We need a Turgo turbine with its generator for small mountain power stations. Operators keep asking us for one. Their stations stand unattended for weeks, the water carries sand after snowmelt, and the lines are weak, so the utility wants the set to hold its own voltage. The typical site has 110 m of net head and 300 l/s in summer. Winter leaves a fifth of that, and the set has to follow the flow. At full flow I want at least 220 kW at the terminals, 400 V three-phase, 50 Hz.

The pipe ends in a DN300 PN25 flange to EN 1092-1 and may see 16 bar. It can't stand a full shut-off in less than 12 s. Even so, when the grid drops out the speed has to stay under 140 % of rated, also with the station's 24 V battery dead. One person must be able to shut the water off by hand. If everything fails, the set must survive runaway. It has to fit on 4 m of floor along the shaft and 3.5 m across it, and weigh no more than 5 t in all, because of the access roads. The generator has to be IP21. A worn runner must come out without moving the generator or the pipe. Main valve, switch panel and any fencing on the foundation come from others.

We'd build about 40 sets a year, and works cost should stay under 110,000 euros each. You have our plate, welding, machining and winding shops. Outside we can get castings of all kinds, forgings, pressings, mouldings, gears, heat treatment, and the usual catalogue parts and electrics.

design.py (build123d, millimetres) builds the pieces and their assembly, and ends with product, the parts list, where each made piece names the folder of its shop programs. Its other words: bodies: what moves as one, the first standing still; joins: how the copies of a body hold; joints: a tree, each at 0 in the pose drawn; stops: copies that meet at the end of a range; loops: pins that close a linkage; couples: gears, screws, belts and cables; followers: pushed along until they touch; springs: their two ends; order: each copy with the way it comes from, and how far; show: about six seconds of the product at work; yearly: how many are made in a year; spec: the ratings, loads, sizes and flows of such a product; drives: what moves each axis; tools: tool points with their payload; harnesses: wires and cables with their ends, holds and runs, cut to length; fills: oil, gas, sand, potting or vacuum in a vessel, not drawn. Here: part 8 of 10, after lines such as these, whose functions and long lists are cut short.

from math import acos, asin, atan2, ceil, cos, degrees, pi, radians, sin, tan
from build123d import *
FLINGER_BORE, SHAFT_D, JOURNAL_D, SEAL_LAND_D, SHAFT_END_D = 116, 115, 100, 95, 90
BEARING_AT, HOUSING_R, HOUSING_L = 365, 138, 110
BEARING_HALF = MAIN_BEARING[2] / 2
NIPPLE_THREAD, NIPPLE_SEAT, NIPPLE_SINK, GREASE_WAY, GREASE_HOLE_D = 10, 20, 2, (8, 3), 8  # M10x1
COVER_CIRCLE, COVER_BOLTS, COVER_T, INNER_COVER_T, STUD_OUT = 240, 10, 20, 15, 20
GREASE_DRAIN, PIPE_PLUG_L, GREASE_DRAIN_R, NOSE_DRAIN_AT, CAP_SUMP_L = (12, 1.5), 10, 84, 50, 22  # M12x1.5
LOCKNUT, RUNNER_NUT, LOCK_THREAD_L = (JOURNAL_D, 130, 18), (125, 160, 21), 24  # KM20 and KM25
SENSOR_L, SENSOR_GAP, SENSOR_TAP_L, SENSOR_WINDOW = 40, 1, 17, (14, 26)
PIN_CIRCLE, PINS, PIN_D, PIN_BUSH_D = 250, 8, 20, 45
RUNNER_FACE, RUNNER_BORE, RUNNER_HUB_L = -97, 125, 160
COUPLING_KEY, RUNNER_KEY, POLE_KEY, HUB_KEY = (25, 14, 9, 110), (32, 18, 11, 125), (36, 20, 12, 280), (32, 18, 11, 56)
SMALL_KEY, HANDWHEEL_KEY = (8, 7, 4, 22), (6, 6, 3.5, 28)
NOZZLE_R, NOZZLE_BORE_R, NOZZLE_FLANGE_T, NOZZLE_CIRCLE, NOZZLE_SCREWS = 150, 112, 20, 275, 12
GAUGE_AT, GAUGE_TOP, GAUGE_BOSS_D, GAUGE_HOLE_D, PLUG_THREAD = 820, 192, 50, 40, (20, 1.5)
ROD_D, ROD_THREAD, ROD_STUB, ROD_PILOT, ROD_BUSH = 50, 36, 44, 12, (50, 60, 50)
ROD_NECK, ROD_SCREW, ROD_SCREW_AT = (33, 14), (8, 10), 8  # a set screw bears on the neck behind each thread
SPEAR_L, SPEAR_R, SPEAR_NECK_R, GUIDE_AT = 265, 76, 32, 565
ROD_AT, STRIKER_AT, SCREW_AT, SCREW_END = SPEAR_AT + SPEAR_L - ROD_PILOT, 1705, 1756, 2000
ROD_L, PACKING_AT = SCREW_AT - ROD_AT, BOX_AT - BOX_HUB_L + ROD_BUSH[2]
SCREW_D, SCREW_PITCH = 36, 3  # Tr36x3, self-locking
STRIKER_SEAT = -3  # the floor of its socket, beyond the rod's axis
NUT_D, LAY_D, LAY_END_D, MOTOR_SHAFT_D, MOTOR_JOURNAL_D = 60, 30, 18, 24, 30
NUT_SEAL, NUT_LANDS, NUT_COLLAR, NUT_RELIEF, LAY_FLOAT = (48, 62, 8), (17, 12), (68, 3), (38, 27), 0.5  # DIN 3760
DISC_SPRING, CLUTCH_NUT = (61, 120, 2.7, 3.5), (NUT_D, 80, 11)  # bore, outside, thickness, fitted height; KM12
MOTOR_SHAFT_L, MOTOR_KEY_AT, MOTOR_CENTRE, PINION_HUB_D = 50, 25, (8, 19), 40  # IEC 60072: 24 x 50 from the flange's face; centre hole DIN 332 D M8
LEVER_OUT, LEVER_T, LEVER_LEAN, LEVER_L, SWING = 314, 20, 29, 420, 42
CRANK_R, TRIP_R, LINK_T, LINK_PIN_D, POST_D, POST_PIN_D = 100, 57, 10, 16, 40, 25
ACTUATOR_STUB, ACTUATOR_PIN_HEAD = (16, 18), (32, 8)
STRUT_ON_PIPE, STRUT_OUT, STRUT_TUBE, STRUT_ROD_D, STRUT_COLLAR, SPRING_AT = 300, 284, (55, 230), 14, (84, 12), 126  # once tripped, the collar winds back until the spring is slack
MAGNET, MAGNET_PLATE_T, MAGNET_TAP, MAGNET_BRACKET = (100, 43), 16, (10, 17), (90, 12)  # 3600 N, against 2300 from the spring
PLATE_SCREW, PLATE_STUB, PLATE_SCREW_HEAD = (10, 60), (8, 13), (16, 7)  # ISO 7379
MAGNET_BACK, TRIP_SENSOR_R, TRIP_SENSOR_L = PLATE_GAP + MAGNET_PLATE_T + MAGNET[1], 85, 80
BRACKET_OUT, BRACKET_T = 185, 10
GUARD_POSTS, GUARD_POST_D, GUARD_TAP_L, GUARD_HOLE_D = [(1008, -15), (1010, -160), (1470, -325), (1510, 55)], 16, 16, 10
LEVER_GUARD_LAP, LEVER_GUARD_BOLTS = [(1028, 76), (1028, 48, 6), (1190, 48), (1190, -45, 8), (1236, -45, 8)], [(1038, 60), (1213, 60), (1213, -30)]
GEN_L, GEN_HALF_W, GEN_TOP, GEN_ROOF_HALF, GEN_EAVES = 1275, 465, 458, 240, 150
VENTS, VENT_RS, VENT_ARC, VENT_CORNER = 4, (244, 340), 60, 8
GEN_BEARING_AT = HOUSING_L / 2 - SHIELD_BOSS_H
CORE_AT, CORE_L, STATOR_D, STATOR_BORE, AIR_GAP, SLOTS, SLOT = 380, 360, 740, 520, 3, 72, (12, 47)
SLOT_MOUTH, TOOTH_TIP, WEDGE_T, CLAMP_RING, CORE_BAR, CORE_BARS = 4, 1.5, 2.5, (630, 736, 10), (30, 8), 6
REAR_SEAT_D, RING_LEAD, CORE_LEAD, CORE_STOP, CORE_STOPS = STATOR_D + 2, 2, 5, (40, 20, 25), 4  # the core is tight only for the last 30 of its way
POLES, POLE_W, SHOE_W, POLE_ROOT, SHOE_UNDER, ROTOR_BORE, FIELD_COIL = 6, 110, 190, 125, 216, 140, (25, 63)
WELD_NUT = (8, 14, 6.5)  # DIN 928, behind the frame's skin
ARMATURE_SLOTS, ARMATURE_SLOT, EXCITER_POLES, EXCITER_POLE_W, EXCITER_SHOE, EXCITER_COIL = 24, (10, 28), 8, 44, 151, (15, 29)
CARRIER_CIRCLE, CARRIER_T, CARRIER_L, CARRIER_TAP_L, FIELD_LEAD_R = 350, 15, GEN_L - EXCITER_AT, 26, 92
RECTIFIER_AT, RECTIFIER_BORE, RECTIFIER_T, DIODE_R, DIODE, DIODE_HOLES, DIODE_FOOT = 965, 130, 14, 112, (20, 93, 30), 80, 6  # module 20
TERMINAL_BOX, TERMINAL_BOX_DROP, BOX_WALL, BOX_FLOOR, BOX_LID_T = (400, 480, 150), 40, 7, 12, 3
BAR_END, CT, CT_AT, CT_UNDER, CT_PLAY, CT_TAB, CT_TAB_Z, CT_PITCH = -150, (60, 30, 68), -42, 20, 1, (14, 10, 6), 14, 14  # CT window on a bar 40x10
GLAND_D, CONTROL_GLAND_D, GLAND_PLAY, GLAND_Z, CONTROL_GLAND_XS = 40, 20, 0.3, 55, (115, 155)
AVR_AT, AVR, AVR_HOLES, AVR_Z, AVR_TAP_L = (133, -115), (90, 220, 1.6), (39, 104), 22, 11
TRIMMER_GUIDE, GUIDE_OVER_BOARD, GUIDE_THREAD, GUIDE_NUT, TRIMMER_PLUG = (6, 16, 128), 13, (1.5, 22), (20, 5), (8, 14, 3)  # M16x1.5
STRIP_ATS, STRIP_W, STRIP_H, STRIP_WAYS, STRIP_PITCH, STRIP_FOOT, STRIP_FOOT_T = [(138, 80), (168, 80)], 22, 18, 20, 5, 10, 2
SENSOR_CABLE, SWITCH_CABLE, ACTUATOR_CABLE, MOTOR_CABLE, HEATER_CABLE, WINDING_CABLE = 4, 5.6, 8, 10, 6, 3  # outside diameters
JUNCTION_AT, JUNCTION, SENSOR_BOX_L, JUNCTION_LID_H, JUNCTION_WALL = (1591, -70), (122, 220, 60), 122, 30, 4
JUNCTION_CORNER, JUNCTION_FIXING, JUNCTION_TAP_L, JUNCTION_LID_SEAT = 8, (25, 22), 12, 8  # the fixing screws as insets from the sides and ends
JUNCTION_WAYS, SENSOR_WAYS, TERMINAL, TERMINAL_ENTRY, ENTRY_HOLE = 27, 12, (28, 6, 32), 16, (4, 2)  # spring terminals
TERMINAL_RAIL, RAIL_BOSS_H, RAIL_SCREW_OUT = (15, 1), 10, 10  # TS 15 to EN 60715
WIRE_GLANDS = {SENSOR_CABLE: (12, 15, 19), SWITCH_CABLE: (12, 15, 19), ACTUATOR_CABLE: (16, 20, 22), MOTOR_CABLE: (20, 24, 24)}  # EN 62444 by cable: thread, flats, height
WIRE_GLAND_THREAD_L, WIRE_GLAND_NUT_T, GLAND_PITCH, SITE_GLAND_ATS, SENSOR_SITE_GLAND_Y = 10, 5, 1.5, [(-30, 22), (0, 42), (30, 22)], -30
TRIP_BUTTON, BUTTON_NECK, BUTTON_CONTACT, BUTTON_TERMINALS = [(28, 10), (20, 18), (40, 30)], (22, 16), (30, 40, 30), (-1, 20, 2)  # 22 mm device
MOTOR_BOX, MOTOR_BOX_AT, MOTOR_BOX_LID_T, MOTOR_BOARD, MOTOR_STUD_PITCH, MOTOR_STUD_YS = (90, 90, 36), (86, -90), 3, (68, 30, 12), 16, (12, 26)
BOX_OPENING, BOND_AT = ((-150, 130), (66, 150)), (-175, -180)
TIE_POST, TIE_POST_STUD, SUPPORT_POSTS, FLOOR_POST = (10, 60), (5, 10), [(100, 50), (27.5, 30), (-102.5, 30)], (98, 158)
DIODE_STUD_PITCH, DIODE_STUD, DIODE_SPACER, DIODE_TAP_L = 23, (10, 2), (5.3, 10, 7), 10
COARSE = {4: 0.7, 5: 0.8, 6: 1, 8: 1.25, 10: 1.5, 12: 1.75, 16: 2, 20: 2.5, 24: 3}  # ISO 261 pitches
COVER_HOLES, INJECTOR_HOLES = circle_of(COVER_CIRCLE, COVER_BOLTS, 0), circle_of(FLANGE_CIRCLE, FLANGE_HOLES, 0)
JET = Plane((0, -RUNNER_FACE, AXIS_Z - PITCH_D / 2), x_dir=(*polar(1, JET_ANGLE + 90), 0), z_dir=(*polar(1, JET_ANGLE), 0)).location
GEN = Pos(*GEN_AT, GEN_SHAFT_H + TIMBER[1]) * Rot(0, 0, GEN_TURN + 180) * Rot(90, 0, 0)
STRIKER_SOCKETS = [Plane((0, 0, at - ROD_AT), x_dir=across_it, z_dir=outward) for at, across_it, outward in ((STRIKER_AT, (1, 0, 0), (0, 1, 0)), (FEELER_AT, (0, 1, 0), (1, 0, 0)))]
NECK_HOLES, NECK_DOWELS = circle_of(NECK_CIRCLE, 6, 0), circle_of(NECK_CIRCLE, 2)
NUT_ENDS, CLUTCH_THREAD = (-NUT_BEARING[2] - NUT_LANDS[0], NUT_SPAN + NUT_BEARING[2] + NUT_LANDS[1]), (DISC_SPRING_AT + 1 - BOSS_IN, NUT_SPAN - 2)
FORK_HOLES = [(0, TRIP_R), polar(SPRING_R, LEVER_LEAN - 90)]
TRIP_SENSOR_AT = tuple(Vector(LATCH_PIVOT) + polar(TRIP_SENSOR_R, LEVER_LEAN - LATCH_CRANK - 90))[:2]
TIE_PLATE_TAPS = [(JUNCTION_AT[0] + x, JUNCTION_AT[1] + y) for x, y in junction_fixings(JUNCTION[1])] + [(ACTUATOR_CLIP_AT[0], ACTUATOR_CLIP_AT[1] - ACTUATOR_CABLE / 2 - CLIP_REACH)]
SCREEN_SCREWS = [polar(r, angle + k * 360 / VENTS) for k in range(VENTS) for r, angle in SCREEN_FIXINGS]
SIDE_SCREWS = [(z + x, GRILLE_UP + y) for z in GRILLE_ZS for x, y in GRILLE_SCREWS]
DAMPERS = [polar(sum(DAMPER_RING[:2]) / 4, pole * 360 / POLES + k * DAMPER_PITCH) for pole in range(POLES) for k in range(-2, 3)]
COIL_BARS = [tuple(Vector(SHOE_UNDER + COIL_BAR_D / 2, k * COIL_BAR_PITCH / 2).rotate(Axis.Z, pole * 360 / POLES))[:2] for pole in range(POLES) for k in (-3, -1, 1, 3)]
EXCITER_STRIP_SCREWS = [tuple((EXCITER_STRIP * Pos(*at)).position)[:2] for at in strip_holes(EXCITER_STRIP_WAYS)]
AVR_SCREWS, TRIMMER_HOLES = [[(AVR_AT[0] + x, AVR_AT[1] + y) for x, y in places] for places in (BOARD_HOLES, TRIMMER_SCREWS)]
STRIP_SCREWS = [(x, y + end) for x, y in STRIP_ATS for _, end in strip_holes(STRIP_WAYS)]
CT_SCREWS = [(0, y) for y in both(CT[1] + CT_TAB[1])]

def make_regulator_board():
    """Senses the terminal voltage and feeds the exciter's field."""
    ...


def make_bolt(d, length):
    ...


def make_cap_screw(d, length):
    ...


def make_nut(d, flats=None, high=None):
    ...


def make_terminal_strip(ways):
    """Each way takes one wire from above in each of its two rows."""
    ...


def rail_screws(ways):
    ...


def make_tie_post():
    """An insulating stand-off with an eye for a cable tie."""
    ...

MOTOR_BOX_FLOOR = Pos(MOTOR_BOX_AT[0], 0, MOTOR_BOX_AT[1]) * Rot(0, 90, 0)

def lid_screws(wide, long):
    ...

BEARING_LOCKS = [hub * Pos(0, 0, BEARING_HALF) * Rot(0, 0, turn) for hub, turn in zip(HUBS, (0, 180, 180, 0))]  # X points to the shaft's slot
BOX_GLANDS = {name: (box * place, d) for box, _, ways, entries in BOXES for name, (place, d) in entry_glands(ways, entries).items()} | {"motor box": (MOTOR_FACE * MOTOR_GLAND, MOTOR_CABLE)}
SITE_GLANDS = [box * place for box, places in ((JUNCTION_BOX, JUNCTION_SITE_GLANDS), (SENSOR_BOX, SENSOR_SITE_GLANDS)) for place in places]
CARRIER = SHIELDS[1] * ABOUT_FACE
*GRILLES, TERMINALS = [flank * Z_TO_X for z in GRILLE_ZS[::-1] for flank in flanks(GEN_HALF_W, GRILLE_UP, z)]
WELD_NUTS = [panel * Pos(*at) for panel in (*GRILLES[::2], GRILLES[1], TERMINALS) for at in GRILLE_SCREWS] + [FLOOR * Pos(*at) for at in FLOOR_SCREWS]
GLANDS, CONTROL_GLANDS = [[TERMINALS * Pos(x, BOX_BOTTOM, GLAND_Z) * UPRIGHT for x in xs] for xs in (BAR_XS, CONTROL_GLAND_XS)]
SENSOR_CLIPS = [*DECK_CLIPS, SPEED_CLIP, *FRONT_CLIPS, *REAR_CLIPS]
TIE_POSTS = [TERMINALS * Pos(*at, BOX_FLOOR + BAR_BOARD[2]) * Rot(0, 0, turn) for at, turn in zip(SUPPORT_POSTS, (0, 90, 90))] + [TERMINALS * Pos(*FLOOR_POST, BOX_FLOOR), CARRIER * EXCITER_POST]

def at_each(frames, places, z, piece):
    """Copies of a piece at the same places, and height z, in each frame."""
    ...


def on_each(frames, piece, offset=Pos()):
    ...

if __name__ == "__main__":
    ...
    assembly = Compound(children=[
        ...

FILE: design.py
        *on_each([gland * Pos(0, 0, -wall - 6) for glands, wall in ((CONTROL_GLANDS, BOX_WALL), (SITE_GLANDS, JUNCTION_WALL)) for gland in glands], make_nut(CONTROL_GLAND_D, 26, 6)),  # Control gland nut
        TERMINALS * Pos(*AVR_AT, AVR_Z) * make_regulator_board(),  # Regulator board-1
        *at_each([TERMINALS], AVR_SCREWS, AVR_Z + AVR[2], make_cap_screw(4, 10)),  # Board screw
        *at_each([TERMINALS], STRIP_ATS, AVR_Z, make_terminal_strip(STRIP_WAYS)),  # Terminal strip
        *on_each([TERMINALS * Pos(*at, AVR_Z) for at in STRIP_SCREWS] + [CARRIER * Pos(*at, CARRIER_L) for at in EXCITER_STRIP_SCREWS], make_cap_screw(4, 10), Pos(0, 0, STRIP_FOOT_T)),  # Strip screw
        *on_each(TIE_POSTS, make_tie_post()),  # Tie post
        TERMINALS * Pos(*BOND_AT, BOX_FLOOR) * make_bolt(6, 12),  # Lid earth bolt-2
    ])


# ---------------------------------------------------------------- The product

BLUE, OXIDE, NAVY, GREY, PALE, VARNISH = "#089fe3 paint", "#4a1512 paint", "#10408f paint", "#66838f paint", "#c5cbbd paint", "#7a2434 paint"
STEEL, S355, VESSEL, C45, STAINLESS, IRON, BRONZE = "mild steel S235", "structural steel S355", "pressure vessel steel P355", "steel C45", "stainless steel 304", "cast iron", "bronze CuSn12"
CHROME_STEEL, ALLOY_STEEL, CORE_STEEL, WINDING = "stainless steel 420", "alloy steel 42CrMo4", "electrical steel M400-50A", "copper winding"
DUCTILE_IRON, COPPER, CAST_ALUMINIUM, GLASS_EPOXY, ARAMID, TAPE = "ductile iron GJS-600", "copper ETP", "aluminium A356", "G10 laminate", "aramid paper", "insulation winding"


def made(material, finish, names, **more):
    return {name: {"folder": name.lower().replace(" ", "_"), "material": material, "finish": finish, **more} for name in names.split(", ")}


def bought(title, names, finish="zinc steel", **more):
    return {name: {"bought": title, "finish": finish, **more} for name in names.split(", ")}


def thread(male, d, pitch, start, end):
    """Along Z, unless both ends are given as points."""
    start, end = [list(p) if isinstance(p, tuple) else [0, 0, p] for p in (start, end)]
    return {"male": male, "d": d, "pitch": pitch, "from": start, "to": end}


def tapped_holes(d, places, mouth, floor, frame=Pos()):
    return [thread(False, d, COARSE[d], *[tuple((frame * Pos(*at, z)).position) for z in (mouth, floor)]) for at in places]


def junction_threads(long, ways):
    return tapped_holes(4, lid_screws(JUNCTION[0], long), JUNCTION[2], JUNCTION[2] - JUNCTION_TAP_L) + tapped_holes(4, rail_screws(ways), RAIL_BOSS_H, 2)


def gland_pieces(cable_d):
    (gland, nut), d = GLAND_NAMES[cable_d], WIRE_GLANDS[cable_d][0]
    return {**bought(f"cable gland M{d}x1.5 IP68, for a cable of {cable_d}", gland, "nickel", material="brass", threads=[thread(True, d, GLAND_PITCH, 0, -WIRE_GLAND_THREAD_L)]),
            **bought(f"gland locknut M{d}x1.5", nut, "nickel", material="brass", threads=[thread(False, d, GLAND_PITCH, 0, WIRE_GLAND_NUT_T)])}


def key_title(key):
    return f"parallel key DIN 6885 A {key[0]}x{key[1]}x{key[3]}"


def each(name, last, first=1):
    return [f"{name}-{k}" for k in range(first, last + 1)]


def joined(how, copy, *others):
    return [[copy, other, how] for other in others]


def paired(how, copies, others):
    return [[a, b, how] for a, b in zip(copies, others)]


def spot(place, x=0, y=0, z=0):
    return list((place * Pos(x, y, z)).position)


def way(place, x=0, y=0, z=0):
    return list(((place * Pos(x, y, z)).position - place.position).normalized())


def put(copies, source=None, travel=None, **more):
    step = {"put": copies.split(", ") if isinstance(copies, str) else copies, **more}
    return {**step, "from": source, "travel": travel} if source else step


def group(name, *steps):
    return {"group": name, "steps": list(steps)}


def rings(bearing, k):
    return [f"{bearing} inner-{k}", f"{bearing} outer-{k}"]


def joint(name, kind, on, moves, place, **more):
    return {"name": name, "type": kind, "on": on, "moves": moves, "at": spot(place), "axis": way(place, z=1), **more}


ABOVE, BELOW, FRONT, REAR, LEFT, RIGHT = [0, 0, 1], [0, 0, -1], [0, -1, 0], [0, 1, 0], [-1, 0, 0], [1, 0, 0]
UPSTREAM, DOWNSTREAM, OUTBOARD, INBOARD = way(JET, z=1), way(JET, z=-1), way(JET, x=1), way(JET, x=-1)
DRIVE_END, EXCITER_END, FAR_SIDE, NEAR_SIDE = way(GEN, z=-1), way(GEN, z=1), way(GEN, x=1), way(GEN, x=-1)
TURBINE_THREAD, GEN_THREAD = BEARING_AT + BEARING_HALF, GEN_BEARING_AT - BEARING_HALF
ACTUATOR = "electric linear actuator 24 V 220 W, 10000 N, 10 mm/s, stroke 50, with holding brake and two adjustable end switches with signal contacts, with flexing cable"
TRIP_BOX, SMALL_BOX = [f"die-cast junction box IP65 {JUNCTION[0]}x{long}x{JUNCTION[2] + JUNCTION_LID_H} with sealed lid, drilled to order" for long in (JUNCTION[1], SENSOR_BOX_L)]
STOP_BUTTON = "latching mushroom stop button 22 mm, IP65, with one opening contact 24 V 3 A"
GLAND_NAMES = {SENSOR_CABLE: ("Sensor cable gland", "Small gland nut"), SWITCH_CABLE: ("Switch cable gland", "Small gland nut"),
               ACTUATOR_CABLE: ("Actuator cable gland", "Medium gland nut"), MOTOR_CABLE: ("Motor cable gland", "Large gland nut")}
DAMPER = "hydraulic damper with threaded tube and spring seat, stroke 80, 5 kN at 1 m/s"
NEAR_NUTS, FAR_NUTS, FLOOR_NUTS = [each("Weld nut", len(WELD_NUTS))[k * len(SIDE_SCREWS):][:len(SIDE_SCREWS)] for k in range(3)]
MAIN_BEARINGS = [("Ball bearing", 1), ("Roller bearing", 1), ("Roller bearing", 2), ("Ball bearing", 2)]

PIECES = {
    **made(STEEL, OXIDE, "Stand plate, Stand web"),
    **made(STEEL, BLUE, "Base flange, Front wall, Rear wall, Side wall, Inlet wall, End wall, Inlet deck, End deck, Front trough, Rear trough, Lower seal ring, "
           "Gusset, Collar gusset, Splash baffle, Deck rib, Sleeve stay, Deflector boss, Box bracket, Inlet collar, Hood flange, Hood side, Upper seal ring, Hood band, Hood lug, Sensor block"),
    **made("rubber NBR", "black rubber", "Hood gasket, Lid gasket"),
    **made(ALLOY_STEEL, "steel", "Turbine shaft", threads=[thread(True, RUNNER_NUT[0], 2, RUNNER_FACE - LOCK_THREAD_L, RUNNER_FACE),
           *[thread(True, JOURNAL_D, 2, s * (TURBINE_THREAD + LOCK_THREAD_L), s * TURBINE_THREAD) for s in (-1, 1)]]),
    **made(STAINLESS, "stainless steel", "Runner"),
    **made(CHROME_STEEL, "stainless steel", "Deflector"),
    **made(STAINLESS, "stainless steel", "Flinger, Scale plate, Cap shim"),
    **made(C45, PALE, "Turbine coupling, Generator coupling"),
    **made(STEEL, PALE, "Pulse ring"),
    **made(IRON, BLUE, "Bearing housing, Nose cover, Blind cover, Drive end cap, Yoke, End shield"),
    **made(DUCTILE_IRON, BLUE, "Gear case, Gear lid"),
    **made(IRON, BLUE, "Inner cover", threads=[thread(False, 12, 1.75, (x, y, 0), (x, y, INNER_COVER_T)) for x, y in COVER_HOLES]),
    **made(CHROME_STEEL, "stainless steel", "Nozzle, Deflector shaft"),
    **made(CHROME_STEEL, "stainless steel", "Spear tip", threads=[thread(False, ROD_THREAD, 2, SPEAR_L - ROD_PILOT, SPEAR_L - ROD_PILOT - ROD_STUB)]),
    **made(CHROME_STEEL, "stainless steel", "Spear rod", threads=[thread(True, ROD_THREAD, 2, -ROD_STUB, -ROD_NECK[1]), thread(True, ROD_THREAD, 2, ROD_L + ROD_STUB, ROD_L + ROD_NECK[1]),
           *[thread(False, 12, 1.75, *[tuple(socket.offset(r).origin) for r in (STRIKER_SEAT, -ROD_D / 2)]) for socket in STRIKER_SOCKETS]]),
    **made("cast steel", BLUE, "Nozzle body"),
    **made(BRONZE, "bronze", "Rod bush, Lever bush, Packing gland"),
    **made(VESSEL, BLUE, "Bend flange, Inlet flange, Stub pipe, Inlet pipe, Rod tube, Stuffing box, Gauge boss"),
    **made(STEEL, BLUE, "Top rib, Bottom rib, Screw cap, Deflector sleeve, Crank stop, Link"),
    **made(C45, "steel", "Lead screw", threads=[thread(False, ROD_THREAD, 2, 0, ROD_STUB), thread(True, SCREW_D, SCREW_PITCH, SCREW_END - SCREW_AT, 70)]),  # Tr36x3 outside
    **made(ALLOY_STEEL, NAVY, "Striker", threads=[thread(True, 12, 1.75, -18, 0)]),
    **made(BRONZE, "bronze", "Drive nut", threads=[thread(False, SCREW_D, SCREW_PITCH, NUT_ENDS[0] + NUT_RELIEF[1], NUT_ENDS[1]), thread(True, NUT_D, 2, *CLUTCH_THREAD)]),  # Tr36x3
    **made(ALLOY_STEEL, "steel", "First wheel, Second wheel, Lay shaft, Motor pinion"),
    **made(S355, "steel", "Clutch plate"),
    **made(S355, BLUE, "Lever post, Latch post, Strut post"),
    **made("spring steel", NAVY, "Trip spring"),
    **made(STAINLESS, "stainless steel", "Plate spring"),
    **made(S355, BLUE, "Deflector crank", threads=[thread(False, 12, 1.75, (0, CRANK_R, LEVER_T), (0, CRANK_R, 0))]),
    **made(S355, "zinc steel", "Hand lever", threads=[thread(False, 12, 1.75, (0, CRANK_R, LEVER_T), (0, CRANK_R, 0))]),
    **made(S355, "zinc steel", "Trip arm", threads=[thread(False, 12, 1.75, (x, y, LEVER_T), (x, y, 0)) for x, y in FORK_HOLES]),
    **made(S355, "zinc steel", "Lever hub, Latch hub"),
    **made(S355, "zinc steel", "Latch arm", threads=[thread(False, ACTUATOR_STUB[0], 2, (0, TRIP_R, 0), (0, TRIP_R, LEVER_T))]),
    **made(ALLOY_STEEL, "zinc steel", "Actuator pin", threads=[thread(True, ACTUATOR_STUB[0], 2, -ACTUATOR_STUB[1], 0)]),
    **made(C45, "zinc steel", "Link pin, Trip pin", threads=[thread(True, 12, 1.75, -16, 0)]),
    **made(STEEL, NAVY, "Tie plate", threads=[thread(False, 12, 1, (*TRIP_SENSOR_AT, 0), (*TRIP_SENSOR_AT, BRACKET_T)), *tapped_holes(5, TIE_PLATE_TAPS, 0, BRACKET_T)]),
    **made(STEEL, NAVY, "Cable bow"),
    **made(STEEL, NAVY, "Magnet bracket, Guard post, Guard shelf"),
    **made(STEEL, BLUE, "Trip guard, Guard skirt, Crank guard, Link guard, Guard bracket, Lever guard, Lever guard band, Lever guard back"),
    **made("pine", "pine", "Chock, Timber"),
    **made(STEEL, BLUE, "Foot rail, Frame floor, End plate, Frame ring, Rear ring, Core stop, Air guide, Frame side, Frame roof, Cowl, Cowl cheek, Grille, Stator grille, Vent screen"),
    **made(STEEL, BLUE, "Fan lacing bar, Front lacing bar, Middle lacing bar, Rear lacing bar, Floor lacing bar"),
    **made(STEEL, VARNISH, "Clamp ring, Core bar"),
    **made(S355, VARNISH, "Coil bar"),
    **made(GLASS_EPOXY, "#b9b36a plastic", "Stator wedge, Armature wedge, Layer separator, Coil wedge, Screw sleeve, Pole end, Exciter pole end, Pole collar, Lead ring"),
    **made(ARAMID, "#e9e2c6 plastic", "Stator liner, Armature liner"),
    **made(TAPE, "#e9e2c6 plastic", "Pole wrap, Exciter wrap, Stator binding, Armature binding"),
    **made(CORE_STEEL, VARNISH, "Stator core, Pole core, Armature core, Exciter core"),
    **made(WINDING, "copper", "Stator winding, Upper winding, Field coil, Armature winding, Exciter coil"),
    **made(C45, "steel", "Generator shaft", threads=[thread(True, JOURNAL_D, 2, GEN_THREAD - LOCK_THREAD_L, GEN_THREAD),
           thread(True, JOURNAL_D, 2, GEN_L - GEN_THREAD + LOCK_THREAD_L, GEN_L - GEN_THREAD)]),
    **made(CAST_ALUMINIUM, VARNISH, "Fan"),
    **made(CAST_ALUMINIUM, BLUE, "Terminal box"),
    **made("aluminium 5052-H32", BLUE, "Terminal lid"),
    **made("aluminium 6061-T6", "aluminium", "Rectifier disc"),
    **made(IRON, VARNISH, "Exciter carrier"),
    **made(C45, "blackened steel", "Coupling pin"),
    **made("GPO-3 laminate", "#b03a2e plastic", "Bar support, Lead cleat, Cleat cap"),
    **made("phenolic laminate", "#7a4a21 plastic", "Trimmer guide", threads=[thread(True, TRIMMER_GUIDE[1], GUIDE_THREAD[0], TRIMMER_GUIDE[2], TRIMMER_GUIDE[2] - GUIDE_THREAD[1])]),
    **made("PC V0", "clear", "Box partition"),
    **made(COPPER, "copper", "Terminal bar, Damper bar, Damper ring, Plus ring, Minus ring"),
    **made("FR4", "green plastic", "Regulator board"),

    # Hexagon bolts are of class 8.8, socket screws of 12.9, stainless ones of A2-70.
    **bought("ISO4017 M20x80", "Stand bolt", "blackened steel"),
    **bought("ISO4032 M20", "Stand nut", "blackened steel"),
    **bought("ISO4017 M20x80", "Injector bolt", BLUE),
    **bought("ISO4017 M16x45", "Yoke bolt, Shield bolt", BLUE),
    **bought("ISO4017 M12x150", "Cap bolt", BLUE),
    **bought("ISO4017 M12x40", "Hood bolt", BLUE),
    **bought("ISO4017 M12x35", "Lug bolt"),
    **bought("ISO4017 M12x25", "Earth bolt"),
    **bought("ISO4017 M12x20", "Post bolt"),
    **bought("ISO4017 M10x25", "Motor bolt", "blackened steel"),
    **bought("ISO4017 M8x25", "Screw cap bolt", BLUE),
    **bought("ISO4017 M8x16", "Box lid bolt, Floor bolt"),
    **bought("ISO4017 M8x12", "Guard bolt"),
    **bought("ISO4017 M8x16", "Grille bolt", BLUE),
    **bought("ISO4017 M6x12", "Lid earth bolt"),
    **bought("ISO4017 M6x12", "Screen bolt, Yoke drain screw", BLUE),
    **bought("ISO4762 M16x60", "Housing screw", BLUE),
    **bought("ISO4762 M12x35", "Nozzle screw", "stainless steel"),
    **bought("ISO4762 M12x35", "Carrier screw"),
    **bought("ISO4762 M10x30", "Neck screw"),
    **bought("ISO4762 M8x90", "Wedge screw"),
    **bought("ISO4762 M8x60", "Pinion screw"),
    **bought("ISO4762 M8x45", "Sensor screw", BLUE),
    **bought("ISO4762 M8x25", "Lid screw, Support screw, Bar screw, Box screw"),
    **bought("ISO4762 M10x25", "Magnet screw"),
    **bought("shoulder screw ISO 7379 10x60, M8", "Plate screw", "stainless steel", material="stainless steel",
             threads=[thread(True, PLATE_STUB[0], COARSE[8], -PLATE_SCREW[1], -PLATE_SCREW[1] - PLATE_STUB[1])]),
    **bought("ISO4762 M6x35", "Cleat screw", "stainless steel"),
    **bought("ISO4762 M5x20", "Diode screw"),
    **bought("ISO4762 M5x16", "Switch screw, Phase screw"),
    **bought("ISO4762 M5x12", "Transducer screw, Droop screw, Junction bolt"),
    **bought("ISO4762 M5x10", "Voltage screw, Clip screw, Partition screw, Bus screw"),
    **bought("ISO4762 M4x16", "Junction lid screw", "stainless steel"),
    **bought("ISO4762 M4x10", "Board screw, Strip screw, Motor box screw"),
    **bought("ISO4762 M4x8", "Terminal row screw"),
    **bought("ROD M12x170", "Cover stud", BLUE),
    **bought("ROD M12x60", "Gland stud"),
    **bought("ISO4032 M12", "Cover nut", BLUE),
    **bought("ISO4032 M12", "Lug nut"),
    **bought("ISO7040 M12", "Handwheel nut, Gland nut"),
    **bought("ISO7040 M16", "Coupling nut"),
    **bought("ISO7040 M6", "Lid earth nut"),
    **bought("square weld nut DIN 928 M8", "Weld nut, Guard nut", BLUE, material="steel", threads=[thread(False, 8, COARSE[8], 0, WELD_NUT[2])]),
    **bought("ISO4026 M8x16", "Hub screw"),
    **bought("ISO4026 M8x10", "Rod screw", "stainless steel"),
    **bought("ISO4026 M5x10", "Flinger screw", "stainless steel"),
    **bought("ISO2338 10x40", "Hood dowel", "steel"),
    **bought("ISO2338 10x28", "Housing dowel, Yoke dowel, Neck dowel, Lid dowel", "steel"),
    **bought("slotted spring pin ISO 8752 10x70", "Cross pin", "stainless steel", material="stainless spring steel 301"),
    **bought("circlip DIN 471 20x1.2", "Buffer circlip", "blackened steel", material="spring steel"),
    **bought("spiral retaining ring for a bore of 60, groove to DIN 472", "Guide ring", "stainless steel", material="stainless spring steel 301"),
    **bought("ISO7089 M8", "Support washer"),
    **bought("ISO7089 M20", "Buffer washer"),
    **bought("large washer ISO 7093 M12", "Washer", material="steel"),
    **bought("extra large washer ISO 7094 M8", "Pinion washer", material="steel"),
    **bought("thick washer DIN 7349 M12", "Handwheel washer", material="steel"),
    **bought("conical washer DIN 6796 M12", "Lug washer", material="steel"),
    **bought(key_title(RUNNER_KEY), "Runner key", "stainless steel", material="stainless steel"),
    **bought(key_title(COUPLING_KEY), "Coupling key", "steel", material="steel"),
    **bought(key_title(POLE_KEY), "Pole key", "steel", material="steel"),
    **bought(key_title(HUB_KEY), "Hub key", "steel", material="steel"),
    **bought(key_title(SMALL_KEY), "Small key", "steel", material="steel"),
    **bought(key_title(HANDWHEEL_KEY), "Handwheel key", "steel", material="steel"),
    **bought("shaft nut DIN 981 KM25 M125x2", "Runner nut", "stainless steel", material="stainless steel", threads=[thread(False, RUNNER_NUT[0], 2, 0, RUNNER_NUT[2])]),
    **bought("shaft nut DIN 981 KM20 M100x2", "Bearing nut", "steel", material="steel", threads=[thread(False, LOCKNUT[0], 2, 0, LOCKNUT[2])]),
    **bought("shaft nut DIN 981 KM12 M60x2", "Clutch nut", "steel", material="steel", threads=[thread(False, NUT_D, 2, 0, CLUTCH_NUT[2])]),
    **bought("tab lock washer DIN 5406 MB25", "Runner washer", "stainless steel", material="stainless steel"),
    **bought("tab lock washer DIN 5406 MB20", "Bearing washer", "steel", material="steel"),
    **bought("tab lock washer DIN 5406 MB12", "Clutch washer", "steel", material="steel"),
    **bought("disc spring 120x61x2.7, 6 high, 5.5 kN at 3.5", "Clutch spring", "blackened steel", material="spring steel"),
    **bought("sintered friction lining 120x70x2, for running in oil", "Clutch lining", "bronze", material="sintered bronze"),
    **bought("self-lubricating bronze bush 45x55x40 with PTFE plugs, for water", "Deflector bush", "bronze", material=BRONZE),
    **bought("BEARING 6320, clearance C3", "Ball bearing inner, Ball bearing outer", "steel"),
    **bought("cylindrical roller bearing NU320 C3 100x215x47", "Roller bearing inner", "steel", material="steel", grams=1600),
    **bought("cylindrical roller bearing NU320 C3 100x215x47", "Roller bearing outer", "steel", material="steel", grams=6200),
    **bought("angular contact ball bearing 7210 B 50x90x20", "Thrust bearing inner", "steel", material="steel", grams=160),
    **bought("angular contact ball bearing 7210 B 50x90x20", "Thrust bearing outer", "steel", material="steel", grams=310),
    **bought("BEARING 6205", "Lay bearing inner, Lay bearing outer", "steel"),
    **bought("radial shaft seal DIN 3760 115x140x12", "Inner seal", "black rubber", material="rubber NBR"),
    **bought("radial shaft seal DIN 3760 95x120x12", "Outer seal", "black rubber", material="rubber NBR"),
    **bought("radial shaft seal DIN 3760 24x35x7", "Lay seal", "black rubber", material="rubber NBR"),
    **bought("radial shaft seal DIN 3760 48x62x8", "Nut seal", "black rubber", material="rubber NBR"),
    **bought("radial shaft seal DIN 3760 45x55x7", "Deflector seal", "black rubber", material="rubber NBR"),
    **bought("rod wiper seal 50x60x7", "Rod wiper", "black rubber", material="rubber NBR"),
    **bought("chevron packing set 50x70x30", "Rod packing", "black rubber", material="rubber NBR"),
    **bought("ORING 240x5", "Nozzle O-ring", "black rubber", material="rubber NBR"),
    **bought("ORING 350x5", "Bend O-ring", "black rubber", material="rubber NBR"),
    **bought("cable grommet, bore 4, for a hole of 12 in 5 mm plate", "Grommet", "black rubber", material="rubber NBR"),
    **bought("cable grommet, bore 4, for a hole of 12 in 10 mm plate", "Plate grommet", "black rubber", material="rubber NBR"),
    **bought("cable grommet, bore 6.5, for a hole of 12 in 14 mm plate", "Lead grommet", "black rubber", material="silicone"),
    **bought("stand-off cable tie mount, 60 high, with stud M5", "Tie post", "white plastic", material="PA6-GF30 V0", threads=[thread(True, TIE_POST_STUD[0], COARSE[5], 0, -TIE_POST_STUD[1])]),
    **bought("spacer 5.3x10x7, tinned copper", "Phase spacer", "copper", material="copper"),
    **bought("push-in plug for a bore of 6", "Trimmer plug", "black rubber", material="rubber NBR"),
    **bought("gland locknut M16x1.5, polyamide", "Guide nut", "black plastic", material="PA6-GF30", threads=[thread(False, TRIMMER_GUIDE[1], GUIDE_THREAD[0], 0, GUIDE_NUT[1])]),
    **bought("edge protection strip for 25 mm plate, cut to length", "Edge strip", "black rubber", material="rubber EPDM"),
    **bought("rubber-lined cable clip DIN 3016, 4x12", "Sensor cable clip", material="steel"),
    **bought("rubber-lined cable clip DIN 3016, 8x12", "Actuator cable clip", material="steel"),
    **bought("rubber-lined cable clip DIN 3016, 10x12", "Motor cable clip", material="steel"),
    **bought("seamless butt-welding elbow 45 degrees, long radius, DN300 325x12, GB/T 12459", "Elbow", BLUE, material=VESSEL),
    **bought("coupling buffer 20x45x40", "Coupling bush", "black rubber", material="rubber NBR"),
    **bought("grease nipple DIN 71412 M10x1", "Grease nipple", material="steel", threads=[thread(True, 10, 1, 0, -6)]),
    **bought("filler plug M20x1.5 with breather and sealing ring", "Plug", BLUE, material="steel", threads=[thread(True, *PLUG_THREAD, 0, -9)]),
    **bought("screw plug DIN 910 M20x1.5 A2, blackened, with sealing ring", "Gauge plug", "blackened steel", material="stainless steel", threads=[thread(True, *PLUG_THREAD, 0, -9)]),
    **bought("pipe plug DIN 906 M12x1.5", "Drain plug", BLUE, material="steel", threads=[thread(True, *GREASE_DRAIN, 0, PIPE_PLUG_L)]),
    **bought("pipe plug DIN 906 M20x1.5", "Cap plug", BLUE, material="steel", threads=[thread(True, *PLUG_THREAD, 0, PIPE_PLUG_L)]),
    **bought("pipe plug DIN 906 M10x1", "Grease way plug", BLUE, material="steel", threads=[thread(True, NIPPLE_THREAD, 1, 0, PIPE_PLUG_L)]),
    **bought("inductive speed sensor M12x1 24 V with cable", "Speed sensor", "nickel", material="brass", grams=40, threads=[thread(True, 12, 1, -SENSOR_L, 0)]),
    **bought("inductive proximity sensor M12x1 24 V with cable", "Trip sensor", "nickel", material="brass", grams=60, threads=[thread(True, 12, 1, -TRIP_SENSOR_L, 0)]),
    **bought("sensor locknut M12x1", "Sensor nut", "nickel", material="brass", threads=[thread(False, 12, 1, 0, 4)]),
    **bought("screw-in temperature sensor Pt100 M10x1, stem 90, with 4-pin M8 socket", "Bearing probe", "stainless steel", material="stainless steel", threads=[thread(True, NIPPLE_THREAD, 1, 0, -9)]),
    **bought("screw-in temperature sensor Pt100 M10x1, stem 25, with 4-pin M8 socket", "Shield probe", "stainless steel", material="stainless steel", threads=[thread(True, NIPPLE_THREAD, 1, 0, -9)]),
    **bought("dished safety handwheel 350 with push-to-engage hub, bore 18 with keyway", "Handwheel", "chrome", material="cast iron", grams=6000),
    **bought("induction motor IEC 90S B5, 6 poles, 400 V 750 W 910 rpm", "Motor case", NAVY, material="cast iron", grams=22600,
             threads=tapped_holes(4, lid_screws(*MOTOR_BOX[:2]), MOTOR_BOX[2], MOTOR_BOX[2] - JUNCTION_TAP_L, MOTOR_BOX_FLOOR)),
    **bought("terminal box lid 90x90 with seal, for frame size IEC 90", "Motor box lid", NAVY, material="aluminium"),
    **bought("induction motor IEC 90S B5, 6 poles, 400 V 750 W 910 rpm", "Motor shaft", "steel", material="steel", grams=500,
             threads=[thread(False, MOTOR_CENTRE[0], COARSE[8], MOTOR_SHAFT_L, MOTOR_SHAFT_L - MOTOR_CENTRE[1])]),
    **bought("plunger limit switch 24 V 3 A, with cable", "Limit switch", "black plastic", material="PA6-GF30", grams=110),
    **bought("plunger limit switch 24 V 3 A, with cable", "Switch plunger", "steel", material="steel", grams=10),
    **bought("linear position sensor 24 V, stroke 80, with sprung feeler and cable", "Position transducer", "aluminium", material="aluminium", grams=150),
    **bought("linear position sensor 24 V, stroke 80, with sprung feeler and cable", "Transducer feeler", "stainless steel", material="stainless steel", grams=30),
    **bought(ACTUATOR, "Trip actuator", GREY, material="aluminium", grams=4800),
    **bought(ACTUATOR, "Trip rod", "stainless steel", material="stainless steel", grams=400),
    **bought(DAMPER, "Strut body", material="steel", grams=1700, threads=[thread(True, STRUT_TUBE[0], 2, 26, 150)]),
    **bought(DAMPER, "Strut rod", "chrome", material="steel", grams=800),
    **bought("spring collar M55x2, with locking insert", "Strut collar", material="steel", threads=[thread(False, STRUT_TUBE[0], 2, 0, STRUT_COLLAR[1])]),
    **bought("holding electromagnet 100x43, 24 V 22 W, 3600 N, IP65, nickel-plated, with cable and varistor", "Trip magnet", "nickel", material="steel", grams=2200,
             threads=[thread(False, MAGNET_TAP[0], COARSE[10], MAGNET[1], MAGNET[1] - MAGNET_TAP[1])]),
    **bought("armature plate 100x16 for a holding magnet, nickel-plated, tapped M8", "Magnet plate", "nickel", material="steel", threads=[thread(False, PLATE_STUB[0], COARSE[8], 0, MAGNET_PLATE_T)]),
    **bought(TRIP_BOX, "Junction box", GREY, material="aluminium", grams=750, threads=junction_threads(JUNCTION[1], JUNCTION_WAYS)),
    **bought(TRIP_BOX, "Junction lid", GREY, material="aluminium"),
    **bought(STOP_BUTTON, "Trip button", "#c0281e plastic", material="PA6", grams=40, threads=[thread(True, BUTTON_NECK[0], GLAND_PITCH, 0, -BUTTON_NECK[1])]),
    **bought(STOP_BUTTON, "Button contact", "black plastic", material="PA6 V0", grams=20, threads=[thread(False, BUTTON_NECK[0], GLAND_PITCH, 0, -BUTTON_NECK[1])]),

    **bought(SMALL_BOX, "Sensor box", GREY, material="aluminium", grams=700, threads=junction_threads(SENSOR_BOX_L, SENSOR_WAYS)),
    **bought(SMALL_BOX, "Sensor box lid", GREY, material="aluminium"),
    **bought("spring terminal blocks 2.5 mm2, 500 V 24 A, 27 ways with two earth terminals and a partition, on TS 15", "Junction terminals", "grey plastic", material="PA6 V0", grams=170),
    **bought("spring terminal blocks 2.5 mm2, 500 V 24 A, 12 ways with one earth terminal, on TS 15", "Sensor terminals", "grey plastic", material="PA6 V0", grams=80),
    **{name: piece for d in WIRE_GLANDS for name, piece in gland_pieces(d).items()},
    **bought("dual diode module 1200 V 70 A, 40 W", "Diode module", "black plastic", material="PBT-GF30", grams=95,
             threads=tapped_holes(5, [(0, k * DIODE_STUD_PITCH) for k in (-1, 0, 1)], DIODE[2] + DIODE_STUD[1], DIODE[2] + DIODE_STUD[1] - DIODE_TAP_L)),
    **bought("block varistor 300 V, 400 J, with leads", "Varistor", "black plastic", material="PBT-GF30", grams=30),
    **bought("flat winding temperature sensor Pt100 with cable", "Winding probe", "white plastic", material="G10 laminate", grams=3),
    **bought("anti-condensation heater 230 V 200 W with thermostat, cut-out and silicone cable", "Space heater", "aluminium", material="aluminium", grams=900),
    **bought("isolating transformer 400 V to 65 V and 24 V, 500 VA", "Excitation transformer", GREY, material="steel", grams=8000),
    **bought("busbar voltage tap with fuse 10x38, 500 V 2 A aM, 100 kA", "Voltage fuse", "black plastic", material="PA6 V0", grams=45),
    **bought("current transformer 500/1 A, 5 VA, for a bar 40x10", "Droop transformer", "black plastic", material="PC V0", grams=300,
             threads=[thread(False, 5, COARSE[5], (x, y, CT_TAB_Z), (x, y, CT_TAB_Z + CT_TAB[2])) for x, y in CT_SCREWS]),
    **bought("spring terminal strip 2.5 mm2, 20 ways, 450 V 24 A", "Terminal strip", "white plastic", material="PA6 V0", grams=70),
    **bought("spring terminal strip 2.5 mm2, 2 ways, 450 V 24 A, for 130 C", "Exciter terminals", "white plastic", material="PBT-GF30 V0", grams=10),
    **bought("right-angle cable lug 240 mm2 M12, tinned", "Cable lug", "copper", material="copper"),
    **bought("tubular cable lug 120 mm2 M12, tinned", "Strap lug", "tin", material="copper"),
    **bought("cable gland M40x1.5 with plug", "Power gland", "nickel", material="brass", threads=[thread(True, GLAND_D, 1.5, 0, -15)]),
    **bought("gland locknut M40x1.5", "Power gland nut", "nickel", material="brass", threads=[thread(False, GLAND_D, 1.5, 0, 6)]),
    **bought("cable gland M20x1.5 with plug", "Control gland", "nickel", material="brass", threads=[thread(True, 20, 1.5, 0, -15)]),
    **bought("gland locknut M20x1.5", "Control gland nut", "nickel", material="brass", threads=[thread(False, 20, 1.5, 0, 6)]),
}

BODIES = {
    "frame": ["Base flange-1"],
    "turbine rotor": ["Turbine shaft-1", "Runner-1", "Runner key-1", "Runner nut-1", *each("Flinger", 2), "Turbine coupling-1", "Pulse ring-1", "Coupling key-1",
                      "Ball bearing inner-1", "Roller bearing inner-1", *each("Bearing nut", 2), *each("Bearing washer", 2), "Runner washer-1", *each("Flinger screw", 2)],
    "generator rotor": ["Generator shaft-1", "Pole core-1", "Pole key-1", *each("Field coil", POLES), "Fan-1", *each("Hub key", 2), "Armature core-1", "Armature winding-1",
                        *each("Damper bar", len(DAMPERS)), *each("Damper ring", 2), *each("Coil wedge", POLES), *each("Wedge screw", POLES), *each("Armature wedge", ARMATURE_SLOTS),
                        *each("Pole wrap", POLES), *each("Pole collar", 2 * POLES), *each("Armature liner", ARMATURE_SLOTS), *each("Armature binding", 2), "Lead ring-1",
                        "Rectifier disc-1", *each("Diode module", 3), "Varistor-1", *each("Diode screw", 8), "Generator coupling-1", "Coupling key-2", *each("Coupling bush", PINS),
                        *each("Coupling pin", PINS), *each("Coupling nut", PINS), "Roller bearing inner-2", "Ball bearing inner-2", *each("Bearing nut", 4, 3), *each("Hub screw", 2),
                        *each("Bearing washer", 4, 3), *each("Buffer washer", PINS), *each("Buffer circlip", PINS), *each("Pole end", 2 * POLES), *each("Coil bar", len(COIL_BARS)),
                        *each("Screw sleeve", POLES), "Plus ring-1", "Minus ring-1", *each("Bus screw", 6), *each("Phase spacer", 3), *each("Phase screw", 3), *each("Lead grommet", 2)],
    "spear": ["Spear rod-1", "Spear tip-1", "Lead screw-1", "Grease nipple-5", *each("Striker", 2), *each("Rod screw", 2)],
    "drive nut": ["Drive nut-1", "Second wheel-1", *each("Clutch plate", 2), *each("Clutch lining", 2), "Clutch spring-1", "Clutch washer-1", "Clutch nut-1",
                  *each("Thrust bearing inner", 2)],
    "lay shaft": ["Lay shaft-1", "First wheel-1", "Handwheel-1", "Handwheel washer-1", "Handwheel nut-1", "Small key-1", "Handwheel key-1", *each("Lay bearing inner", 2)],
    "motor rotor": ["Motor shaft-1", "Motor pinion-1", "Small key-2", "Pinion washer-1", "Pinion screw-1"],
    "shut plunger": ["Switch plunger-1"],
    "open plunger": ["Switch plunger-2"],
    "feeler": ["Transducer feeler-1"],
    "deflector": ["Deflector-1", "Deflector shaft-1", "Deflector crank-1", "Link pin-1", *each("Cross pin", 2)],
    "link": ["Link-1"],
    "lever": ["Hand lever-1", "Lever hub-1", "Trip arm-1", *each("Lever bush", 2), "Link pin-2", *each("Trip pin", 2)],
    "latch arm": ["Latch arm-1", "Latch hub-1", *each("Lever bush", 4, 3), "Actuator pin-1", "Plate spring-1"],
    "latch plate": ["Magnet plate-1", "Plate screw-1"],
    "trip actuator": ["Trip actuator-1"],
    "trip rod": ["Trip rod-1"],
    "strut": ["Strut body-1", "Strut collar-1", "Trip spring-1"],
    "strut rod": ["Strut rod-1"],
}

# Welds are MAG fillets, but for the pipes' full-penetration butts and the projection-welded nuts.
# The hood's bolts and the housings' screws go in with sealant, as their holes open into the wet casing; so do the injector's seat and the gear case's joints.
JOINS = [
    *paired("weld", each("Stand web", 8), 2 * each("Stand plate", 4)),
    *paired("weld", each("Stand web", 8), 2 * each("Stand plate", 8, 5)),
    *joined("weld", "Base flange-1", "Front wall-1", "Rear wall-1", "Side wall-1", "Inlet wall-1", "End wall-1", "Collar gusset-1", *each("Gusset", 10)),
    *joined("weld", "Front wall-1", "Side wall-1", "End wall-1", "Inlet deck-1", "End deck-1", "Front trough-1", *each("Gusset", 5)),
    *joined("weld", "Rear wall-1", "Inlet wall-1", "End wall-1", "Inlet deck-1", "End deck-1", "Rear trough-1", "Deflector sleeve-1", *each("Gusset", 9, 6)),
    *joined("weld", "Side wall-1", "Inlet wall-1", "Inlet deck-1", "Inlet collar-1", "Gusset-10"),
    *joined("weld", "Inlet wall-1", "Inlet deck-1", "Inlet collar-1", "Collar gusset-1"),
    *joined("weld", "End deck-1", "End wall-1", "Splash baffle-1", "Box bracket-1", "Front trough-1", "Rear trough-1", *each("Lower seal ring", 2)),
    *joined("weld", "Inlet deck-1", "Front trough-1", "Rear trough-1", *each("Lower seal ring", 2)),
    *paired("weld", each("Lower seal ring", 2), ["Front trough-1", "Rear trough-1"]),
    *paired("weld", 2 * each("Deck rib", 4), 2 * ["Front wall-1", "Rear wall-1"] + 2 * ["End deck-1"] + 2 * ["Inlet deck-1"]),
    *paired("weld", 2 * each("Sleeve stay", 2), 2 * ["Inlet wall-1"] + ["Deflector sleeve-1", "Deflector boss-1"]),
    *joined("weld", "Deflector sleeve-1", "Crank stop-1"),
    *joined("weld", "Hood band-1", *each("Hood side", 2), *each("Hood flange", 2), *each("Hood lug", 2)),
    *[weld for side in each("Hood side", 2) + each("Upper seal ring", 2) for weld in joined("weld", side, *each("Hood flange", 2))],
    *paired("weld", each("Hood side", 2), each("Upper seal ring", 2)),
    *paired("press", each("Hood dowel", 2), ["Inlet deck-1", "End deck-1"]),
    *paired("press", each("Housing dowel", 4), 2 * ["Inlet deck-1"] + 2 * ["End deck-1"]),
    *joined("press", "Turbine coupling-1", "Pulse ring-1"),
    *joined("press", "Turbine shaft-1", "Runner-1", "Turbine coupling-1", "Ball bearing inner-1", "Roller bearing inner-1", *each("Flinger", 2)),
    *paired("press", each("Inner seal", 4) + each("Outer seal", 2), [*each("Inner cover", 4), "Nose cover-1", "Drive end cap-1"]),
    *joined("weld", "Stub pipe-1", "Bend flange-1", "Gauge boss-1", "Elbow-1"),
    *joined("weld", "Elbow-1", "Inlet pipe-1", "Rod tube-1", "Top rib-1", "Lever post-1"),
    *joined("weld", "Inlet pipe-1", "Inlet flange-1", "Rod tube-1", "Bottom rib-1", "Strut post-1"),
    *joined("weld", "Rod tube-1", "Stuffing box-1", "Top rib-1", "Bottom rib-1", "Latch post-1"),
    *joined("weld", "Stuffing box-1", "Top rib-1", "Bottom rib-1"),
    *joined("rests", "Inlet flange-1", "Chock-1"),
    *joined("weld", "Tie plate-1", "Lever post-1", "Latch post-1", "Strut post-1", "Magnet bracket-1", "Guard shelf-1", "Cable bow-1", *each("Guard post", len(GUARD_POSTS))),
    *joined("weld", "Trip guard-1", "Guard skirt-1", *each("Guard nut", len(LEVER_GUARD_BOLTS) + 1)),
    *joined("weld", "Lever guard band-1", "Lever guard-1", "Lever guard back-1"),
    *paired("weld", ["Link guard-1", "Guard bracket-1", "Latch arm-1"], ["Crank guard-1", "Rear wall-1", "Latch hub-1"]),
    *paired("press", each("Rod bush", 2), ["Nozzle body-1", "Stuffing box-1"]),
    *joined("press", "Stuffing box-1", *each("Yoke dowel", 2)),
    *joined("press", "Packing gland-1", "Rod wiper-1"),
    *joined("snap", "Guide ring-1", "Nozzle body-1"),
    *joined("press", "Deflector sleeve-1", *each("Deflector bush", 2), *each("Deflector seal", 2)),
    *joined("press", "Deflector boss-1", "Deflector bush-3", *each("Deflector seal", 4, 3)),
    *joined("weld", "Lever hub-1", "Hand lever-1", "Trip arm-1"),
    *joined("press", "Lever hub-1", *each("Lever bush", 2)),
    *joined("press", "Latch hub-1", *each("Lever bush", 4, 3)),
    *paired("press", 2 * ["Deflector shaft-1"] + ["Deflector-1", "Deflector crank-1"], 2 * each("Cross pin", 2)),
    *joined("press", "Drive nut-1", *each("Thrust bearing inner", 2)),
    *paired("glue", each("Clutch lining", 2), each("Clutch plate", 2)),
    *joined("press", "Lay shaft-1", "First wheel-1", *each("Lay bearing inner", 2)),
    *joined("press", "Motor shaft-1", "Motor pinion-1"),
    *joined("press", "Yoke-1", *each("Neck dowel", 2)),
    *joined("press", "Gear case-1", *each("Lid dowel", 2)),
    *paired("press", ["Lay seal-1", *each("Nut seal", 2)], ["Gear lid-1", "Yoke-1", "Screw cap-1"]),
    *[rest for rail in each("Foot rail", 2) for rest in joined("rests", rail, *each("Timber", 2))],
    *[weld for plate in (*each("End plate", 2), "Frame ring-1", "Rear ring-1", "Air guide-1")
      for weld in joined("weld", plate, *each("Foot rail", 2), *each("Frame side", 2), "Frame roof-1", "Frame floor-1")],
    *paired("weld", each("Frame side", 2), each("Foot rail", 2)),
    *joined("weld", "Frame roof-1", *each("Frame side", 2)),
    *joined("weld", "Frame side-1", *NEAR_NUTS), *joined("weld", "Frame side-2", *FAR_NUTS), *joined("weld", "Frame floor-1", *FLOOR_NUTS),
    *paired("weld", each("Frame side", 2), each("Cowl", 2)),
    *paired("weld", each("Cowl cheek", 4), sorted(2 * each("Cowl", 2))),
    *joined("press", "Stator core-1", "Frame ring-1", "Rear ring-1"),
    *joined("weld", "Frame ring-1", *each("Core stop", CORE_STOPS)),
    *paired("glue", each("Edge strip", 3), ["Frame ring-1"] + 2 * ["Rear ring-1"]),
    *paired("snap", ["Grommet-1", "Plate grommet-1", *each("Lead grommet", 2)], ["Air guide-1", "Tie plate-1"] + 2 * ["Rectifier disc-1"]),
    *joined("weld", "Fan lacing bar-1", "End plate-1", "Air guide-1"),
    *joined("weld", "Front lacing bar-1", "Air guide-1", "Frame ring-1"),
    *[weld for bar in each("Middle lacing bar", 3) for weld in joined("weld", bar, "Frame ring-1", "Rear ring-1")],
    *[weld for bar in each("Rear lacing bar", 2) for weld in joined("weld", bar, "Rear ring-1", "End plate-2")],
    *joined("weld", "Floor lacing bar-1", "Rear lacing bar-1", "Frame floor-1"),
    *paired("press", each("Trimmer plug", 3), each("Trimmer guide", 3)),
    *joined("glue", "Stator core-1", *each("Stator liner", SLOTS)),
    *joined("glue", "Stator winding-1", *each("Stator liner", SLOTS), *each("Layer separator", SLOTS), *each("Stator binding", 2), *each("Winding probe", 3)),
    *joined("glue", "Upper winding-1", *each("Layer separator", SLOTS)),
    *paired("glue", each("Stator wedge", SLOTS) + each("Armature wedge", ARMATURE_SLOTS), each("Stator liner", SLOTS) + each("Armature liner", ARMATURE_SLOTS)),
    *[weld for bar in each("Core bar", CORE_BARS) for weld in joined("weld", bar, "Stator core-1", *each("Clamp ring", 2))],
    *[seam for ring in each("Damper ring", 2) for seam in joined("solder", ring, *each("Damper bar", len(DAMPERS)))],  # silver-brazed by induction, with wet shields on the coils
    *joined("press", "Generator shaft-1", "Pole core-1", "Fan-1", "Rectifier disc-1", "Armature core-1", "Generator coupling-1", "Roller bearing inner-2", "Ball bearing inner-2"),
    *joined("glue", "Generator shaft-1", "Lead ring-1"),
    *joined("glue", "Pole core-1", *each("Pole wrap", POLES), *each("Pole end", 2 * POLES), *each("Coil bar", len(COIL_BARS))),
    *paired("glue", each("Screw sleeve", POLES), each("Coil wedge", POLES)),
    *paired("glue", 3 * each("Field coil", POLES), each("Pole wrap", POLES) + each("Pole collar", 2 * POLES)),
    *joined("glue", "Armature core-1", *each("Armature liner", ARMATURE_SLOTS)),
    *joined("glue", "Armature winding-1", *each("Armature liner", ARMATURE_SLOTS), *each("Armature binding", 2)),
    *joined("glue", "Exciter core-1", *each("Exciter wrap", EXCITER_POLES), *each("Exciter pole end", 2 * EXCITER_POLES)),
    *paired("glue", each("Exciter coil", EXCITER_POLES), each("Exciter wrap", EXCITER_POLES)),
    *joined("press", "Exciter core-1", "Exciter carrier-1"),
    *joined("press", "Generator coupling-1", *each("Coupling bush", PINS)),
    *paired("press", each("Coupling pin", PINS), each("Coupling bush", PINS)),
    *paired("snap", each("Buffer circlip", PINS), each("Coupling pin", PINS)),
    *joined("glue", "Nozzle body-1", *each("Nozzle screw", NOZZLE_SCREWS)),
    *joined("glue", "Stuffing box-1", *each("Gland stud", 2)),
    *joined("glue", "Spear rod-1", *each("Striker", 2), "Spear tip-1", "Lead screw-1"),
    *joined("glue", "Yoke-1", *each("Neck screw", len(NECK_HOLES))),
    *joined("glue", "Motor shaft-1", "Pinion screw-1"),
    *paired("glue", each("Link pin", 2) + each("Post bolt", 3), ["Deflector crank-1", "Hand lever-1", "Lever post-1", "Latch post-1", "Strut post-1"]),
    *joined("glue", "Trip arm-1", *each("Trip pin", 2)),
    *paired("glue", ["Actuator pin-1", "Plate screw-1"], ["Latch arm-1", "Magnet plate-1"]),
    *paired("glue", ["Magnet screw-1", *each("Rod screw", 2)], ["Trip magnet-1", "Spear tip-1", "Lead screw-1"]),
    *paired("glue", each("Flinger screw", 2) + each("Hub screw", 2), [*each("Flinger", 2), "Fan-1", "Rectifier disc-1"]),
    *joined("glue", "Pole core-1", *each("Wedge screw", POLES)),
    *joined("glue", "Rectifier disc-1", *each("Diode screw", 8)),
    *joined("glue", "End shield-2", *each("Carrier screw", EXCITER_POLES)),
]


def bearing_steps(k, end):
    """Inner cover, bearing, washer and nut go on a shaft from its end; the washer's tab rides over the seal's land, and drops into its slot."""
    washer = put(f"Bearing washer-{k}", path=[[(LOCK_THREAD_L + 1) * v for v in end], [1.5 * v for v in way(BEARING_LOCKS[k - 1], x=1)], [330 * v for v in end]])
    return [group(f"inner cover {k}", put(f"Inner cover-{k}"), put(f"Inner seal-{k}", [-v for v in end], 30)), put(f"@inner cover {k}", end, 450),
            put(rings(*MAIN_BEARINGS[k - 1]), end, 400), washer, put(f"Bearing nut-{k}", end, 350)]


def from_the_side(name, flange, places, length):
    """Each bolt of a circle comes in from outside, and then goes into its hole."""
    return [put(f"{name}-{k}", path=[[length * v for v in way(flange, z=1)], [250 * v for v in way(flange, 1 if x > 1 else -1)]]) for k, (x, _) in enumerate(places, 1)]


def onto_the_floor(copies):
    """In at the generator's exciter end, and down."""
    return put(copies, path=[[0, 0, 300], [1200 * v for v in EXCITER_END]])


def through_the_window(copies):
    """In where the rear grille goes, and down."""
    return put(copies, path=[[0, 0, 280], [800 * v for v in NEAR_SIDE]])


def shield_steps(k, outward, *inside):
    """What an end shield takes on the bench."""
    return [put(f"End shield-{k}"), put(f"Grease nipple-{k + 2}", outward, 40), put(f"Grease way plug-{k}", ABOVE, 30), *inside,
            put(f"Shield probe-{k}", path=[[0, 0, -32], [-250 * v for v in outward]])]


def screen_steps(k, outward):
    """The screens close a shield once its thermometer has been plugged through the lowest window."""
    bolts = len(SCREEN_SCREWS)
    return [put(each("Vent screen", k * VENTS)[-VENTS:], outward, 40), put(each("Screen bolt", k * bolts)[-bolts:], outward, 30)]


def gland_copies(entry):
    """The gland of a cable's entry, and its locknut."""
    so_far = [GLAND_NAMES[d] for _, d in BOX_GLANDS.values()][:list(BOX_GLANDS).index(entry) + 1]
    return [f"{name}-{sum(name in names for names in so_far)}" for name in so_far[-1]]


def moves(*legs):
    """A path of (way, length) pairs."""
    return [[long * v for v in toward] for toward, long in legs]


def gland_steps(place, gland, nut, opening):
    return [put(gland, way(place, z=1), 20), put(nut, path=moves((way(place, z=-1), 12), (opening, 100)))]


def box_steps(entries, site_glands, opening):
    """A junction box takes its glands on the bench."""
    glands = [(BOX_GLANDS[entry][0], *gland_copies(entry)) for entry in entries] + [((CONTROL_GLANDS + SITE_GLANDS)[k - 1], f"Control gland-{k}", f"Control gland nut-{k}") for k in site_glands]
    return [step for gland in glands for step in gland_steps(*gland, opening)]


def clip_steps(clips, path):
    return [put([f"{name}-{SENSOR_CLIPS.index(clip) + 1}" for clip in clips], path=path) for name in ("Sensor cable clip", "Clip screw")]


def by_the_bore(end, source):
    """In at one end of the generator's empty frame, out to its far side, and on from the source."""
    return moves((source, 50), (way(GEN, -0.8, 0.6), 250), (end, 1000))


ORDER = [
    put(each("Stand plate", 4)), put(each("Stand web", 8), ABOVE, 50), put(each("Stand plate", 8, 5), ABOVE, 50),
    group("casing", put("Base flange-1"), put("Front wall-1, Rear wall-1", ABOVE, 50), put("Side wall-1, End wall-1", ABOVE, 500), put("Inlet wall-1", ABOVE, 500),
          put([*each("Gusset", 10), "Collar gusset-1", *each("Deck rib", 4), *each("Sleeve stay", 2)], ABOVE, 500),
          put("Deflector sleeve-1", OUTBOARD, 250), put("Deflector boss-1", INBOARD, 60), put("Crank stop-1, Guard bracket-1", OUTBOARD, 60), put("Front trough-1, Rear trough-1", ABOVE, 200),
          put(each("Lower seal ring", 2), ABOVE, 200), put("Inlet deck-1", ABOVE, 60),
          group("end deck", put("End deck-1"), put("Splash baffle-1", BELOW, 30), put("Box bracket-1", ABOVE, 30)), put("@end deck", ABOVE, 60), put("Inlet collar-1", UPSTREAM, 200),
          put("Deflector bush-1", INBOARD, 60), put(each("Deflector bush", 3, 2), OUTBOARD, 60), put("Deflector seal-1, Deflector seal-4", INBOARD, 30), put(each("Deflector seal", 3, 2), OUTBOARD, 30),
          put([*each("Hood dowel", 2), *each("Housing dowel", 4), "Earth bolt-1"], ABOVE, 50)),
